**Product:** hair cutting scissors for professional stylists, trade size 6 inch.

**Why**
- Stylists cut for hours a day and change between wet and dry hair. They want a light pair that they can adjust themselves between clients.

**Hold and use**
- The fingers hold one half still and the thumb works the other, several thousand strokes a day.
- The thumb should not have to reach as far back as the ring finger. The little finger needs support.
- Fits thumbs up to 16 mm and ring fingers up to 15 mm across.

**Targets**
- 152 mm (±3) from tip to back of finger hole, the trade size. No more than 185 mm overall, for the belt pouch.
- Mass: 65 g or less.
- Sharp edge: 50 mm or longer. Each tip 1 mm thick or less, for detail work.
- Opens to 90° or more for cleaning.
- Closes without hair with 2 N or less at the thumb.
- Takes 30 N on either ring against a thick lock, and a 100 N squeeze when shut, without lasting bend.
- Shuts quietly.
- Blade tension is set by hand in small steps, and stays set.

**Environment and service**
- Wet hair, colour, disinfectant.
- Nickel release within the EU limit for skin contact (0.5 µg/cm² per week).
- Six months of full-time work between sharpenings.
- A sharpener can take the pair apart without special tools, and correct the meeting of the tips cold.

**Business**
- 3,000 pairs a year.
- Works cost: 45 euros or less.
- We are a small cutlery maker with machining, grinding, press work, heat treatment, joining and polishing. Forges, foundries, sheet cutters, moulders, sintering firms, spring makers and platers supply the trade around us.

---

**What the hand asks of the steel**

The trade size gives 152 mm from tip to back of finger hole. I put the pivot 69 mm from the tip and the finger hole's centre 72.7 mm behind the pivot. With a hole 21.5 mm long that makes 69 + 72.7 + 10.75 = 152.5 mm. The thumb hole sits 16 mm further forward, at 56.9 mm.

Three load cases follow:

- **Cutting:** 30 N on a ring. The thumb hole's centre is 61.5 mm from the pivot, so the moving half carries about 1.8 Nm. Hair cut 15 mm ahead of the pivot pushes back with 123 N, and the pivot takes about 153 N sideways.
- **Squeezing shut:** 100 N from ring to ring. This should go straight across, not through the shanks.
- **Idle strokes:** these make up most of the day. Friction has to stay low, yet the edges must press on each other all the way to the tip.

**Hard edges, bendable handles**

The edge must be hard, and the sharpener must be able to bend the handles cold. One steel in one condition can't do both.

| Choice | Option | Verdict |
|---|---|---|
| Halves | Forged in one piece | Two sets of dies for 3,000 of each half a year, and the handles must be softened separately after the quench. Loses |
| | Steel blade, glass-filled nylon handle | The steel shank works at about 160 MPa. At some 60 MPa for wet nylon it must grow 1.4 times both ways, and it can't be bent to set the tips. Loses |
| | Hardenable blade welded to a soft stainless handle | Chosen |
| Tension | Slotted screw | Needs a tool. Loses |
| | Hand nut straight on the blade | Only the blades yield, at an estimated 180 N/mm, so 0.1 mm of wear costs 18 N of a clamp of about 25 N. Loses |
| | Hand dial on a leaf spring | Spring and blades together yield at about 80 N/mm, so the same wear costs 8 N. Chosen |
| End of stroke | Steel on steel | Noisy. Loses |
| | Soft bumper between the rings | Chosen |

The blades are 420 stainless, hardened to 55 HRC. 440C would be harder, but its plate costs more and its higher carbon makes the weld more likely to crack. The cost aim decides this. The handles are 304, which the blade's hardening only anneals, so a welded half goes through the furnace whole.

The seam lies 25 mm behind the pivot. The rear bearing point of the blades, at 16 mm, therefore stays in hard steel.

**Keeping two thin blades in touch**

Both blades are 3 mm thick at the seam and taper to 0.8 mm at the tip. The bevel is convex, R12, and starts at 45°. Behind the edge runs a 0.2 mm honed land, then an R100 hollow, 0.135 mm deep (10.4² / 800).

Flat blades would rub over their whole faces. Each inner face is therefore bowed by up to 0.245 mm between the tip and the ride, the rim 16 mm behind the pivot. The blades touch at the ride and where the edges cross. The hollow follows the bow, so the land keeps its width. Shut, the edges overlap by 0.8 mm at the tips.

**A pivot that does not undo itself**

The screw's head presses a thin washer in a sunk seat in the moving blade. Below it a 4.47 mm journal runs in a 4.5 mm bore. Then comes a 3.42 mm square in a 3.5 mm square hole in the still blade. Only the moving blade turns, so cutting can't unwind the dial.

The journal stops inside the moving blade, 0.4 mm short of the plane between the blades. If it seated on the still blade, the dial would clamp that blade alone and the edges would go slack.

The 0.6 mm leaf spring stands on the still blade at 7 mm and 13 mm from the screw, and the dial presses it in between. Shut, the clamp is an estimated 26 N. The bending moment is 26 × 7 × 13 / 20 = 118 Nmm. Beside the hole 5.3 mm of width is left, a modulus of 0.318 mm³, so the stress is about 370 MPa. Hair that wedges the blades can press the spring flat, at about 90 N and 1300 MPa. Full-hard 301 yields at about 965 MPa, so a harder temper that takes this without a set must be specified before release.

Two rounded pips on the spring sit in the dial's 20 notches. The thread is M3 × 0.35, so a click moves the dial 0.0175 mm and changes the clamp by about 1.4 N. A peg in a blind hole keeps the spring from turning along.

**Shanks, rings and the squeeze**

The finger shank is weakest at its seam, where it is only 3 mm thick and about 4.9 mm wide, with crowned sides (modulus about 9 mm³). At 30 N the stress is 30 × 48 / 9 = 160 MPa, against about 205 MPa at yield. The thumb shank's seam sees 30 × 37 / 11.4, about 100 MPa.

Behind the seam both handles step across the plane between the blades, so that the rings lie opposite each other. The bumper sits on a horn of the thumb handle, 64.7 mm behind the pivot, and lands on the outside of the finger ring. In a 100 N squeeze it takes 100 × 56.9 / 64.7 = 88 N and leaves 12 N for the pivot.

The finger rest curls round behind the ring, which keeps the overall length at 165 mm.

**Nine pieces at 3,000 a year**

| Piece | Material | Process, and what it asks |
|---|---|---|
| Still blade, moving blade | 420 | Laser-cut, holes and bevel machined soft, welded, hardened, ground, polished, honed. One plate thickness; the bevel needs a shoulder to end at |
| Finger handle, thumb handle | 304 | Lost-wax cast, polished and passivated after welding. Rounded rims, a flat butt face |
| Pivot screw | 420 | Turned, threaded, milled square, hardened, ground. Thread inside the square, run-out above the thread |
| Leaf spring | 301 spring strip | Progressive die, pips dressed by a wheel, tumbled. Generous bends; formed higher than it sits |
| Dial | Brass C360, plated with copper, then nickel-free white bronze | Turned from knurled rod, tapped, notched. Notches open at the rim so that the cutter can leave |
| Washer | PET | Cut from film with a steel-rule die. One thickness |
| Bumper | TPU | Injection-moulded. Parted at the widest line, low barbs that strip out |

Wax dies, a small mould and a small strip die pay at this number; a blanking die for the blades does not. No finished parts are bought. The thread is an ISO fine size, so taps and gauges are stock items.

**Putting a pair together**

1. Weld each blade to its handle, then harden, grind, polish, passivate and hone. Keep the halves as a pair.
2. Push the bumper into the horn.
3. Lay the moving half on the still half, drop in the washer, and put the screw through until its square enters.
4. From the other side add the spring, peg in its hole, and screw on the dial.
5. Oil the pivot and set the tension.

**Check against the brief**

| Target | Verdict |
|---|---|
| 152 mm trade size; 185 mm overall | Met: 152.5 and 165 mm |
| 65 g | Met: 58 g |
| Thumb further forward; little finger supported | Met: 16 mm between the hole centres; curved rest |
| Thumb 16 mm, finger 15 mm | Met: holes 18 and 17.2 mm at their narrowest |
| Edge 50 mm; tips 1 mm | Met: about 60 mm fully sharp; 0.8 mm |
| Opens 90° | Met: 145°, where the thumb ring meets the still blade |
| 2 N to close | To be tested: estimated 1.8 N at the tip when oiled. With little oil about 2.4 N, a miss until the dial is eased |
| 30 N on either ring | Met: 160 MPa at the worst seam |
| 100 N squeeze | To be tested, on rings and bumper |
| Tension set by hand in small steps | Met: knurled 10 mm dial, 20 clicks a turn, about 1.4 N each |
| Quiet; tension stays set | To be tested, the tension with the harder spring temper |
| Wet salon use; nickel release | To be tested for wet use and for the bare 304 handles. The dial is set between clients with wet hands, and nickel plate commonly releases well over 0.5 µg/cm² per week. So the dial has white bronze over copper, with no nickel in either; the wear in its notches is to be tested |
| Six months' edge | To be tested |
| Apart without special tools; tips set cold | Met: the dial unscrews by hand, and the handles are soft |
| 45 euros | Not costed. 420 plate, cast handles and low tooling serve it |

**Trade-offs I accept**

- 55 HRC is the top of what 420 reaches. A 440C edge would last longer.
- Soft handles have a limit: against hair, the finger shank's surface starts to yield at about 38 N (30 × 205 / 160), and it bends right through at an estimated 70 N.
- A sideways push of some 8 to 10 N on the thumb ring parts the edges, because the pivot is sprung.
- Shut and clamped, the hollows stand about 0.4 mm apart, more than I would like. Less bow would let the blades rub at mid-length.
- Eight clicks tighter than the normal setting, at about 37 N, the shut blades begin to rub. At twelve, about 43 N, they lie flat and bind.

design.py (build123d, millimetres) builds the pieces and their assembly, and ends with product, the parts list, where each made piece names the folder of its shop programs. Its other words: bodies: what moves as one, the first standing still; joins: how the copies of a body hold; joints: a tree, each at 0 in the pose drawn; holds_by: the pair that keeps a setting, or hand, or load; lifted: off the floor for this move; flexible: thin and springy; stops: copies that meet at the end of a range; order: each copy with the way it comes from, and how far; show: about six seconds of the product at work; comes_out: pulls right out; bends: pressed aside as the other moves; yearly: how many are made in a year; spec: the ratings, loads, sizes and flows of such a product.

FILE: design.py
"""Hairdressing shears, 6 inch, with offset rings and a click tension dial."""
from itertools import accumulate
from math import cos, dist, radians, sin, sqrt, tan

from build123d import *


# Both halves are drawn alike: pivot at the origin, tip toward -x, edge toward +y, inner face on z = 0.
THICK = 3
CROWN = 0.8  # the sides are widest at the inner face, and fall in by this at the outer faces
BLADE_LENGTH, TIP_THICK, TIP_R = 69, 0.8, 1.8
TAPER_X = -20  # the outer face starts to fall toward the tip
HEEL, POINT = (-7, 5.2), (-BLADE_LENGTH, 0.4)  # ends of the cutting edge
EDGE_ANGLE, CONVEX_R, RUN_OUT_R = 45, 12, 2
LAND, HOLLOW_WIDTH, HOLLOW_R = 0.2, 10.4, 100  # honed line along the edge, and the hollow behind it
HOLLOW_END, HOLLOW_RISE, RIDE_X = 6, 0.15, 16  # the hollow runs on past the pivot, then out in a half moon at the ride
# The inner face from the side, as (x, z). The set lies mostly toward the thin tip, and is more than the clamp bends out of it:
# the edges press only where they cross (12 N at the heel, 5 N at the tip), and the shut blades stand 0.18 apart.
BOW = [(-BLADE_LENGTH, 0), (-63, 0.11), (-55, 0.2), (-40, 0.245), (-20, 0.2), (0, 0.105), (RIDE_X, 0)]
SEAM_AT, SEAM_ANGLE = (25, 4.2), 35  # butt weld between blade and handle, polished flush

# Outlines: runs of points, anticlockwise, with a corner between two runs. Edge and tip are cut from the nose.
SHOULDER, RIDE = (-7, 5.5), (10, -6.1)
NOSE = [SHOULDER, (-72, 3)], [(-72, 3), (-72, -1.1)], [(-72, -1.1), (-40, -3.4), (-7, -5.5), RIDE]
THUMB_OUTLINE = (
    *NOSE,
    [RIDE, (12.3, -6.1), (14.4, -5.1), (17, -3.1), (21.5, -0.2), (27, 3), (34, 7), (40, 10.4), (45, 11.9), (50, 11.5),
     (55, 11), (59.5, 11.3), (61.8, 10.2), (62, 6)],
    [(62, 6), (66.5, 6)],
    [(66.5, 6), (68.5, 13), (70.2, 19.5), (70.6, 26), (68.4, 32.1), (62, 35.3), (54.4, 34.7), (47.9, 30.8), (43.6, 25),
     (41.3, 19.5), (38.5, 14.8), (32.5, 10.6), (25.5, 7.7), (18, 6.3), (9, 5.8), (1, 5.6), SHOULDER],
)
FINGER_OUTLINE = (
    *NOSE,
    [RIDE, (12.3, -6), (14.4, -4.9), (17, -2.6), (21.5, 0.3), (27, 1.5), (34, 2.7), (42, 3.85), (50, 4.2), (55.5, 3.7),
     (58.7, 2), (60.6, -0.9), (62.5, -2.9), (65, -3.9), (69, -4.3), (74, -4.5), (80, -2.8), (84.5, 0.4), (88, 4.4), (91.7, 9.3),
     (95, 14.5), (96.3, 20.5), (96.1, 28)],
    [(96.1, 28), (93.2, 28)],
    [(93.2, 28), (93.4, 20.5), (92.4, 15.4), (90.2, 12.6), (87, 12.3), (83, 14.3), (78, 16.6), (72, 17.3), (66, 15.7),
     (61.3, 12.2), (57.5, 9.2), (51, 7.6), (42, 7.1), (32, 6.4), (22, 6), (10, 5.8), SHOULDER],
)

# Handles from the side, as (distance behind the seam, z): the inner face from its step on, then the outer face.
THUMB_SIDE = [(2, -1.8), (30, -2.75), (60, -2.9)], [(60, THICK), (0, THICK)]
FINGER_SIDE = [(2, -2.9), (76, -2.9)], [(76, 4.7), (55, 3.4), (38, 3.1), (15, 2.5), (0, THICK)]
RIM_R, BORE_CROWN = 0.7, 0.3  # rings and shanks are rounded on both faces; the bores open out a little
FINGER_FLARE = 1.4  # degrees: the finger handle deepens toward its rest
THUMB_BORE = (56.9, 23.3), 23, 18, 35, THICK  # centre, length, width, slant, outer face
FINGER_BORE = (72.7, 6.4), 21.5, 17.2, 0, 3.4
REST_END, REST_WIDTH, REST_R, REST_THICK = (94.7, 26.5, 0.6), 7.4, 3, 3.3
SCOOP_AT, SCOOP_R, SCOOP_TURN, SCOOP_RISE, SCOOP_BLEND = (69, 25.5, -0.3), 40, 20, 8, 10  # relief for the thumb at the back of its ring
HORN_END = (64.7, 8)

# Bumper
BUMPER_D, BUMPER_H, BUMPER_RIM = 6.6, 4.1, 1.1
BUMPER_WAIST = (2.4, 3.1)  # radius and height two thirds of the way up the nose
SOCKET_D, SOCKET_DEPTH, STEM_D, STEM_LENGTH, STEM_LEAD = 2.5, 4, 2.6, 3.5, 0.3
BARB_D, BARB_LENGTH, BARBS = 2.9, 1, 2

# Pivot
HEAD_D, HEAD_RIM, DOME, SEAT_D = 7.2, 0.5, 0.6, 7.4
SEAT_DEPTH, WASHER_T, WASHER_D, WASHER_BORE = 0.7, 0.3, 7.1, 4.7
BORE_D, JOURNAL_PLAY, SQUARE, SQUARE_R, SQUARE_PLAY = 4.5, 0.03, 3.5, 0.4, 0.08  # the square slides as hardened
JOURNAL_END = 0.4  # inside the moving blade, so that the shoulder stays off the still blade as the dial takes up wear
SQUARE_END, SCREW_END, LEAD_IN = -2.8, -7.4, 0.25
THREAD_D, PITCH, THREAD_MOUTH = 3, 0.35, 3.3  # ISO fine thread M3 x 0.35
DIAL_D, DIAL_CHAMFER = 10, 0.2
KNURL_H, KNURL_TEETH, KNURL_DEPTH = 1.9, 48, 0.2
BACK_D, BACK_H = 4, 1.2  # cone on the dial's back, for length of thread
CLICK_D, CLICK_H = 7.6, 0.45  # the notched collar
CLICKS, NOTCH_DEPTH, NOTCH_ANGLE, NOTCH_FROM = 20, 0.26, 120, 2.1  # the notches meet in crests where the pips run

# Leaf spring, with z = 0 on the outer face of the still blade
LEAF_T, LEAF_R, LEAF_HOLE, ARCH = 0.6, 2.4, 3.1, 0.35
# Nose and tail rock and slide on the blade, so the arch is a beam of 143 N/mm, pressed 0.33 as drawn.
# The bow gives 0.15 to 0.2 of that back: the clamp is 20 N with the blades open and 26 N (380 MPa) shut, where a click adds 1.4 N.
GIVE = 0.3  # pressed this much further than drawn, its middle meets the blade, at 90 N and 1300 MPa
LEAF_FREE = (2.7, 6.5)  # degrees by which nose and tail are bent further than they sit
LEAF_NOSE, LEAF_FLAT, LEAF_TAIL = -7, (-3.3, 7.5), 13
LEAF_WIDTH, LEAF_ARM_WIDTH, LEAF_END_WIDTH, LEAF_CORNER = 8.4, 5, 3.5, 0.3
LEAF_EYE = (1.5, 4)  # from here to there the eye round the screw narrows to the arms
PEG_WIDTH, PEG_KNEE, PEG_LENGTH, PEG_ANGLE = 2.2, 1.1, 1.7, 45
PEG_HOLE_X, PEG_HOLE_D, PEG_HOLE_DEPTH = 14.5, 3.5, 1.7
# The dial rides on two pips, one on each side of the screw. Their rounded ridges sit in its notches, and dip 0.15 in a click.
PIP_Y, PIP_D, PIP_H, PIP_R = 2.7, 0.85, 0.3, 0.7
LEAF_SIDE = [(LEAF_NOSE, LEAF_END_WIDTH / 2), (-LEAF_EYE[1], LEAF_ARM_WIDTH / 2), (-LEAF_EYE[0], LEAF_WIDTH / 2),
             (LEAF_EYE[0], LEAF_WIDTH / 2), (LEAF_EYE[1], LEAF_ARM_WIDTH / 2), (LEAF_TAIL, LEAF_END_WIDTH / 2),
             (LEAF_TAIL, PEG_WIDTH / 2), (PEG_HOLE_X + PEG_HOLE_D, PEG_WIDTH / 2)]

FAR = 100  # reach of the through cuts
UP = Vector(0, 0, 1)
ABOVE, BELOW = (Align.CENTER, Align.CENTER, Align.MIN), (Align.CENTER, Align.CENTER, Align.MAX)
SEAM = Pos(SEAM_AT) * Rot(0, 0, SEAM_ANGLE)  # x runs into the handle
HORN = Pos(HORN_END) * Rot(90, 0, 0)  # z points at the finger ring
ALONG_EDGE = Vector(POINT) - Vector(HEEL)
EDGE = Plane(HEEL, x_dir=UP.cross(ALONG_EDGE), z_dir=ALONG_EDGE)  # across the blade: x into the steel, y up
CONVEX_CENTRE = (CONVEX_R * sin(radians(EDGE_ANGLE)), -CONVEX_R * cos(radians(EDGE_ANGLE)))
HOLLOW_CENTRE = (LAND + HOLLOW_WIDTH / 2, -sqrt(HOLLOW_R**2 - HOLLOW_WIDTH**2 / 4))
CONVEX, HOLLOW = EDGE.location * Pos(CONVEX_CENTRE), EDGE.location * Pos(HOLLOW_CENTRE)  # their axes lie along the edge
SEAT_Z = THICK - SEAT_DEPTH
HEAD_Z = SEAT_Z + WASHER_T
DOME_Z = HEAD_Z + HEAD_RIM + DOME
THREAD_END = SQUARE_END - 2.5 * PITCH
RIDGE_H = PIP_H - PIP_R + PIP_R / sin(radians(NOTCH_ANGLE / 2))  # where the flanks of a pip would meet
DIAL_Z = NOTCH_DEPTH - THICK - ARCH - LEAF_T - RIDGE_H
DIAL_H = CLICK_H + KNURL_H + BACK_H


def rim(outline, inset=0):
    """The curves of an outline, moved inward by inset."""
    ring = [p for run in outline for p in run[:-1]]
    moved = {}
    for a, b, c in zip([ring[-1], *ring], ring, [*ring[1:], ring[0]]):
        m, n = (UP.cross(Vector(q) - Vector(p)).normalized() for p, q in ((a, b), (b, c)))
        moved[b] = Vector(b) + (m + n) * (inset / (1 + m.dot(n)))
    return [Edge.make_spline([moved[p] for p in run], parameters=[0, *accumulate(map(dist, run, run[1:]))])
            for run in outline]


def crowned(outline, flare=0):
    """A whole half with rounded sides; flare deepens it behind the seam."""
    outer = Pos(0, 0, THICK) * SEAM * Rot(0, -flare, 0) * SEAM.inverse()
    with BuildPart() as body:
        for level, inset in ((Pos(0, 0, -THICK), CROWN), (Pos(0, 0, 0), 0), (outer, CROWN)):
            with BuildSketch(level):
                make_face(rim(outline, inset))
        loft()
    return body.part


def ring_bore(centre, length, width, slant, top):
    """An oval finger hole that opens out toward both faces."""
    with BuildPart() as bore:
        for z, wider in ((-THICK - 0.1, BORE_CROWN), (0, 0), (top + 0.1, BORE_CROWN)):
            with BuildSketch(Pos(*centre, z)):
                Ellipse(length / 2 + wider, width / 2 + wider, rotation=slant)
        loft()
    return bore.part


def taper():
    """The outer face of a blade from the side, as (x, z)."""
    return Edge.make_tangent_arc((TAPER_X, THICK), (-1, 0), (-BLADE_LENGTH, TIP_THICK))


def bow():
    """The inner face of a blade from the side, as (x, z)."""
    return Edge.make_spline(BOW, parameters=[x for x, z in BOW])


def along_bow(radius, share):
    """A radius that grows by a share of the bow, from tip to ride, as (radius, distance from the heel)."""
    return Edge.make_spline([(radius + share * z, (x - HEEL[0]) / EDGE.z_dir.X) for x, z in BOW], parameters=[x for x, z in BOW])


def convex_line():
    """The bevel's profile about its axis."""
    return along_bow(CONVEX_R, cos(radians(EDGE_ANGLE)))


def hollow_line():
    """The hollow's profile about its axis: it follows the bow, then rises out of the steel."""
    line = along_bow(HOLLOW_R, 1)
    deep = line.trim(0, (BLADE_LENGTH + HOLLOW_END) / (BLADE_LENGTH + RIDE_X))
    return Wire([deep, Edge.make_tangent_arc(deep @ 1, deep % 1, line @ 1 - Vector(HOLLOW_RISE, 0))])


def beside(line, radius):
    """The area between a profile, run on past the tip, and a radius."""
    tip, end = line @ 0, line @ 1
    return Face(Wire([*line.edges(), *Wire.make_polygon([end, (radius, end.Y), (radius, FAR), (tip.X, FAR), tip], close=False).edges()]))


def tip_waste():
    """What is cut away where the back rounds into the point."""
    with BuildSketch() as waste:
        with Locations((POINT[0] + TIP_R, POINT[1])):
            Rectangle(FAR, FAR, align=(Align.MAX, Align.CENTER))
            Circle(TIP_R, mode=Mode.SUBTRACT)
    return waste.sketch


def blade(outline):
    """A ground blade from tip to seam, without its holes."""
    with BuildPart() as part:
        add(crowned(outline))
        split(bisect_by=Plane.XY)
        split(bisect_by=Plane(SEAM * Rot(0, -90, 0)))
        with BuildSketch(Plane.XZ):  # taper
            with BuildLine():
                add(taper())
                Polyline(taper() @ 1, (-FAR, TIP_THICK), (-FAR, FAR), (TAPER_X, FAR), taper() @ 0)
            make_face()
        extrude(amount=FAR, both=True, mode=Mode.SUBTRACT)
        with BuildSketch(Plane.XZ):  # bow
            with BuildLine():
                add(bow())
                Polyline(bow() @ 1, (RIDE_X, -THICK), (-BLADE_LENGTH, -THICK), bow() @ 0)
            make_face()
        extrude(amount=FAR, both=True, mode=Mode.SUBTRACT)
        with BuildSketch(CONVEX * Rot(90, 0, 0)):  # convex bevel, which runs out in a radius at the shoulder
            add(beside(convex_line(), CONVEX_R + 2 * THICK))
            Rectangle(FAR, FAR, align=Align.MIN, mode=Mode.INTERSECT)
            fillet(vertices().group_by(Axis.Y)[0].sort_by(Axis.X)[0], RUN_OUT_R)
        revolve(axis=Axis(CONVEX), mode=Mode.SUBTRACT)
        with BuildSketch(HOLLOW * Rot(90, 0, 0)):  # hollow, with a land along the edge
            add(beside(hollow_line(), HOLLOW_R - THICK))
        revolve(axis=Axis(HOLLOW), mode=Mode.SUBTRACT)
        extrude(tip_waste(), amount=THICK, both=True, mode=Mode.SUBTRACT)
    return part.part


def slab(inner, outer):
    """What lies between the two faces of a handle, from its seam backward."""
    with BuildPart() as part:
        with BuildSketch(SEAM * Rot(90, 0, 0) * Pos(0, 0, -FAR / 2)):
            with BuildLine():
                Polyline(outer[-1], (0, 0), inner[0])
                Spline(inner)
                Line(inner[-1], outer[0])
                Spline(outer)
            make_face()
        extrude(amount=FAR)
    return part.part


def handle(outline, faces, bore, flare=0):
    """A cast handle with its ring, rounded along both faces."""
    with BuildPart() as part:
        add(crowned(outline, flare))
        add(faces, mode=Mode.INTERSECT)
        add(ring_bore(*bore), mode=Mode.SUBTRACT)
        fillet(edges().filter_by(lambda edge: edge.length > 4 * THICK), RIM_R)  # the short ones run across the faces
    return part.part


def make_moving_blade():
    with BuildPart() as part:
        add(blade(THUMB_OUTLINE))
        with Locations((0, 0, THICK)):
            CounterBoreHole(BORE_D / 2, SEAT_D / 2, SEAT_DEPTH)
    return part.part


def make_still_blade():
    with BuildPart() as part:
        add(blade(FINGER_OUTLINE))
        with BuildSketch():
            RectangleRounded(SQUARE, SQUARE, SQUARE_R)
        extrude(amount=THICK, mode=Mode.SUBTRACT)
        with Locations((PEG_HOLE_X, 0, THICK)):
            Hole(PEG_HOLE_D / 2, PEG_HOLE_DEPTH)
    return part.part


def make_thumb_handle():
    with BuildPart() as scooped:
        add(slab(*THUMB_SIDE))
        with Locations(Pos(SCOOP_AT) * Rot(0, 0, SCOOP_TURN) * Rot(0, 90 - SCOOP_RISE, 0) * Pos(SCOOP_R, 0, 0)):
            Cylinder(SCOOP_R, FAR, mode=Mode.SUBTRACT)
        fillet(edges(Select.LAST).sort_by(SortBy.LENGTH)[-1], SCOOP_BLEND)
    with BuildPart() as part:
        add(handle(THUMB_OUTLINE, scooped.part, THUMB_BORE))
        with Locations(HORN):  # the bumper's seat and socket
            Cylinder(BUMPER_D, BUMPER_H, align=ABOVE, mode=Mode.SUBTRACT)
            Hole(SOCKET_D / 2, SOCKET_DEPTH)
    return part.part


def make_finger_handle():
    with BuildPart() as end:  # the rounded end of the rest
        with BuildSketch(Pos(REST_END) * Plane.YZ.location):
            RectangleRounded(FAR, REST_WIDTH, REST_R, align=(Align.MAX, Align.CENTER))
        extrude(amount=REST_THICK / 2, both=True)
        fillet(faces().filter_by(Plane.YZ).edges(), 2 * RIM_R)
    with BuildPart() as part:
        add(handle(FINGER_OUTLINE, slab(*FINGER_SIDE), FINGER_BORE, FINGER_FLARE))
        add(Solid.make_box(FAR, FAR, FAR, Plane(Vector(REST_END) - (FAR / 2, REST_R + 1, FAR / 2))) - end.part, mode=Mode.SUBTRACT)
    return part.part


def make_pivot_screw():
    head, journal, thread = HEAD_D / 2, (BORE_D - JOURNAL_PLAY) / 2, THREAD_D / 2
    with BuildPart() as part:
        with BuildSketch(Plane.XZ):
            with BuildLine():
                Polyline((0, DOME_Z), (0, SCREW_END), (thread - LEAD_IN, SCREW_END), (thread, SCREW_END + LEAD_IN),
                         (thread, SQUARE_END), (journal - LEAD_IN, SQUARE_END), (journal, SQUARE_END + LEAD_IN),
                         (journal, HEAD_Z), (head, HEAD_Z), (head, DOME_Z - DOME))
                TangentArc((0, DOME_Z), (head, DOME_Z - DOME), tangent=(1, 0))
            make_face()
        revolve()
        with BuildSketch(Plane.XY.offset(JOURNAL_END)):  # the square that keys it in the still blade
            Circle(head)
            Rectangle(SQUARE - SQUARE_PLAY, SQUARE - SQUARE_PLAY, mode=Mode.SUBTRACT)
        extrude(amount=SQUARE_END - JOURNAL_END, mode=Mode.SUBTRACT)
    return part.part


def make_washer():
    with BuildPart() as part:
        Cylinder(WASHER_D / 2, WASHER_T, align=ABOVE)
        Hole(WASHER_BORE / 2)
    return part.part


def leaf_line():
    """The leaf's underside from the side, as (x, z): nose, arch, tail and peg."""
    tail = Vector(LEAF_TAIL, 0)
    way = (tail - Vector(LEAF_FLAT[1], ARCH)).normalized()
    knee = tail + way * PEG_KNEE
    return FilletPolyline((LEAF_NOSE, 0), (LEAF_FLAT[0], ARCH), (LEAF_FLAT[1], ARCH), knee,
                          knee + way.rotate(Axis.Z, -PEG_ANGLE) * PEG_LENGTH, radius=LEAF_R)


def pip():
    """An emboss whose top is a rounded ridge, with flanks like those of a notch."""
    with BuildPart() as part:
        Cone(PIP_D / 2 + PIP_H, PIP_D / 2, PIP_H, align=ABOVE)
        with BuildSketch(Plane.XZ):
            flank = RIDGE_H * tan(radians(NOTCH_ANGLE / 2))
            Polygon((-flank, 0), (flank, 0), (0, RIDGE_H), align=None)
            fillet(vertices().sort_by(Axis.Y)[-1], PIP_R)
        extrude(amount=PIP_D, both=True, mode=Mode.INTERSECT)
    return part.part


def make_leaf_spring():
    line = leaf_line()
    with BuildPart() as part:
        with BuildSketch(Plane.XZ):
            with BuildLine():
                add(line)
                offset(amount=LEAF_T, side=Side.LEFT)
            make_face()
        extrude(amount=LEAF_WIDTH, both=True)
        with BuildSketch():
            Polygon(*[(x, -y) for x, y in LEAF_SIDE], *LEAF_SIDE[::-1], align=None)
            fillet(vertices(), LEAF_CORNER)
            Circle(LEAF_HOLE / 2, mode=Mode.SUBTRACT)
        extrude(amount=THICK, both=True, mode=Mode.INTERSECT)
        with Locations((0, PIP_Y, ARCH), (0, -PIP_Y, ARCH)):  # the pips, embossed
            Cone(PIP_D / 2 + PIP_H, PIP_D / 2, PIP_H, align=ABOVE, mode=Mode.SUBTRACT)
            add(Pos(0, 0, LEAF_T) * pip())
    return part.part


def make_dial():
    flank = NOTCH_DEPTH * tan(radians(NOTCH_ANGLE / 2))
    with BuildPart() as part:
        with Locations((0, 0, -CLICK_H)):
            Cylinder(DIAL_D / 2, KNURL_H, align=BELOW)
        chamfer(edges().filter_by(GeomType.CIRCLE), DIAL_CHAMFER)
        with Locations((0, 0, -DIAL_H)):
            Cone(BACK_D / 2, DIAL_D / 2 - DIAL_CHAMFER, BACK_H, align=ABOVE)
        with BuildSketch():  # straight knurl, as the rod is drawn
            with PolarLocations(DIAL_D / 2, KNURL_TEETH):
                RegularPolygon(KNURL_DEPTH, 3, rotation=180)
        extrude(amount=-DIAL_H, mode=Mode.SUBTRACT)
        Cylinder(CLICK_D / 2, CLICK_H, align=BELOW)
        notches = PolarLocations(NOTCH_FROM, CLICKS)  # for the pips
        with BuildSketch(*(place * Plane.YZ.location for place in notches)):
            Polygon((-flank, 0), (0, -NOTCH_DEPTH), (flank, 0), align=None)
        extrude(amount=DIAL_D, mode=Mode.SUBTRACT)
        with notches:
            Cone(0, flank, NOTCH_DEPTH, align=BELOW, mode=Mode.SUBTRACT)
        CounterSinkHole(THREAD_D / 2, THREAD_MOUTH / 2, counter_sink_angle=90)
    return part.part


def make_bumper():
    r, stem = BUMPER_D / 2, STEM_D / 2
    with BuildPart() as part:
        with BuildSketch(Plane.XZ):
            with BuildLine():
                Polyline((0, BUMPER_H), (0, -STEM_LENGTH), (stem - STEM_LEAD, -STEM_LENGTH), (stem, BARB_LENGTH - STEM_LENGTH),
                         (stem, 0), (r - BUMPER_RIM, 0))
                TangentArc((r - BUMPER_RIM, 0), (r, BUMPER_RIM), tangent=(1, 0))
                Spline((r, BUMPER_RIM), BUMPER_WAIST, (0, BUMPER_H), tangents=((0, 1), (-1, 0)))
            make_face()
        revolve()
        with Locations([(0, 0, k * BARB_LENGTH - STEM_LENGTH) for k in range(BARBS)]):  # barbs
            Cone(stem - STEM_LEAD, BARB_D / 2, BARB_LENGTH, align=ABOVE)
    return part.part


POSE = Pos(0, 0, 7.77) * Rot(-3, 2.9, 0)
OVER = POSE * Rot(180, 0, 0)  # the still half is turned over

if __name__ == "__main__":
    assembly = Compound(children=[
        OVER * make_still_blade(),  # Still blade-1
        OVER * make_finger_handle(),  # Finger handle-1
        POSE * make_moving_blade(),  # Moving blade-1
        POSE * make_thumb_handle(),  # Thumb handle-1
        POSE * HORN * make_bumper(),  # Bumper-1
        POSE * Pos(0, 0, SEAT_Z) * make_washer(),  # Washer-1
        POSE * make_pivot_screw(),  # Pivot screw-1
        OVER * Pos(0, 0, THICK) * make_leaf_spring(),  # Leaf spring-1
        POSE * Pos(0, 0, DIAL_Z) * make_dial(),  # Dial-1
    ])

PIVOT, AXIS = POSE.position, Plane(POSE).z_dir
OPEN = 145  # the thumb ring meets the back of the still blade
CLICK, UNSCREWED = 360 / CLICKS, round(360 * (SCREW_END - DIAL_Z) / PITCH)
POLISHED = "polished stainless steel"

product = {
    "name": "Hairdressing shears",
    "yearly": 3000,

    "pieces": {
        "Still blade": {"folder": "still_blade", "material": "stainless steel 420", "finish": POLISHED},
        "Moving blade": {"folder": "moving_blade", "material": "stainless steel 420", "finish": POLISHED},
        "Finger handle": {"folder": "finger_handle", "material": "stainless steel 304", "finish": POLISHED},
        "Thumb handle": {"folder": "thumb_handle", "material": "stainless steel 304", "finish": POLISHED},
        "Bumper": {"folder": "bumper", "material": "TPU", "finish": "#9ca36b translucent plastic"},
        "Washer": {"folder": "washer", "material": "PET", "finish": "white plastic"},
        "Pivot screw": {"folder": "pivot_screw", "material": "stainless steel 420", "finish": POLISHED, "threads": [
            {"male": True, "d": THREAD_D, "pitch": PITCH, "from": [0, 0, SCREW_END], "to": [0, 0, THREAD_END]}]},
        "Leaf spring": {"folder": "leaf_spring", "material": "stainless spring steel 301", "finish": "stainless steel",
                        "flexible": True},
        "Dial": {"folder": "dial", "material": "brass C360", "finish": "white bronze", "threads": [
            {"male": False, "d": THREAD_D, "pitch": PITCH, "from": [0, 0, 0], "to": [0, 0, -DIAL_H]}]},
    },
    "bodies": {
        "still half": ["Still blade-1", "Finger handle-1", "Leaf spring-1"],
        "moving half": ["Moving blade-1", "Thumb handle-1", "Bumper-1"],
        "screw": ["Pivot screw-1", "Washer-1"],  # the washer is free to turn under the head
        "dial": ["Dial-1"],
    },
    "joins": [
        ["Finger handle-1", "Still blade-1", "weld"],  # TIG butt welds with 309 filler, before hardening
        ["Thumb handle-1", "Moving blade-1", "weld"],
        ["Bumper-1", "Thumb handle-1", "press"],  # held by its barbs
    ],
    "joints": [
        # The screw slides in its square, so that the leaf draws the blades together; hair that wedges them lifts it.
        {"name": "give", "type": "slide", "on": "still half", "moves": "screw", "at": PIVOT, "axis": AXIS, "range": [0, GIVE]},
        {"name": "cut", "type": "hinge", "on": "screw", "moves": "moving half", "at": PIVOT, "axis": AXIS,
         "range": [0, OPEN], "holds_by": ["Moving blade-1", "Still blade-1"]},
        # The dial clicks tighter until the blades lie flat and bind, at 43 N; their bow has given way by then, so that the leaf
        # still has 0.13 to spare on a crest. It unscrews for sharpening.
        {"name": "tension", "type": "screw", "on": "screw", "moves": "dial", "at": PIVOT, "axis": AXIS, "pitch": PITCH,
         "range": [UNSCREWED, 12 * CLICK], "holds_by": ["Leaf spring-1", "Dial-1"], "comes_out": True, "lifted": True},
    ],
    "stops": [
        {"joint": "cut", "at": 0, "between": ["Bumper-1", "Finger handle-1"]},
        {"joint": "cut", "at": OPEN, "between": ["Thumb handle-1", "Still blade-1"]},
        {"joint": "give", "at": 0, "between": ["Moving blade-1", "Still blade-1"]},
    ],
    "bends": [["Leaf spring-1", "Dial-1"]],  # the blades bend too, by their bow, but are drawn unloaded
    # Each half is welded, hardened, ground and polished on its own before anything else goes on
    "order": [
        {"put": ["Still blade-1"]},
        {"put": ["Finger handle-1"], "from": Plane(OVER * SEAM).x_dir, "travel": 20},
        {"group": "moving half", "steps": [
            {"put": ["Moving blade-1"]},
            {"put": ["Thumb handle-1"], "from": Plane(POSE * SEAM).x_dir, "travel": 20},
            {"put": ["Bumper-1"], "from": Plane(POSE * HORN).z_dir, "travel": 10}]},
        {"put": ["@moving half"], "from": AXIS, "travel": 20},
        {"put": ["Washer-1"], "from": AXIS, "travel": 10},
        {"put": ["Pivot screw-1"], "from": AXIS, "travel": 20},
        {"put": ["Leaf spring-1"], "from": -AXIS, "travel": 10},
        {"put": ["Dial-1"], "from": -AXIS, "travel": 10},
    ],
    "show": [
        {"move": {"tension": 4 * CLICK}, "seconds": 0.8},
        {"move": {"cut": 75}, "seconds": 1.4},
        {"move": {"cut": 0}, "seconds": 1},
        {"move": {"cut": 35}, "seconds": 0.7},
        {"move": {"cut": 0}, "seconds": 0.7},
        {"move": {"cut": 35}, "seconds": 0.7},
        {"move": {"cut": 0}, "seconds": 0.7},
    ],
    "spec": {"size": [165, None, None], "grams": 58, "loads": [
        {"joint": "cut", "newtons": 30},  # the thickest lock of hair; the soft shanks are bent on purpose to set the tips
        # A full squeeze of the shut shears goes from ring to ring through the bumper.
        {"on": "Thumb handle-1", "newtons": 100, "way": Plane(POSE * HORN).z_dir, "at": (POSE * Pos(THUMB_BORE[0][0], 13)).position}]},
}
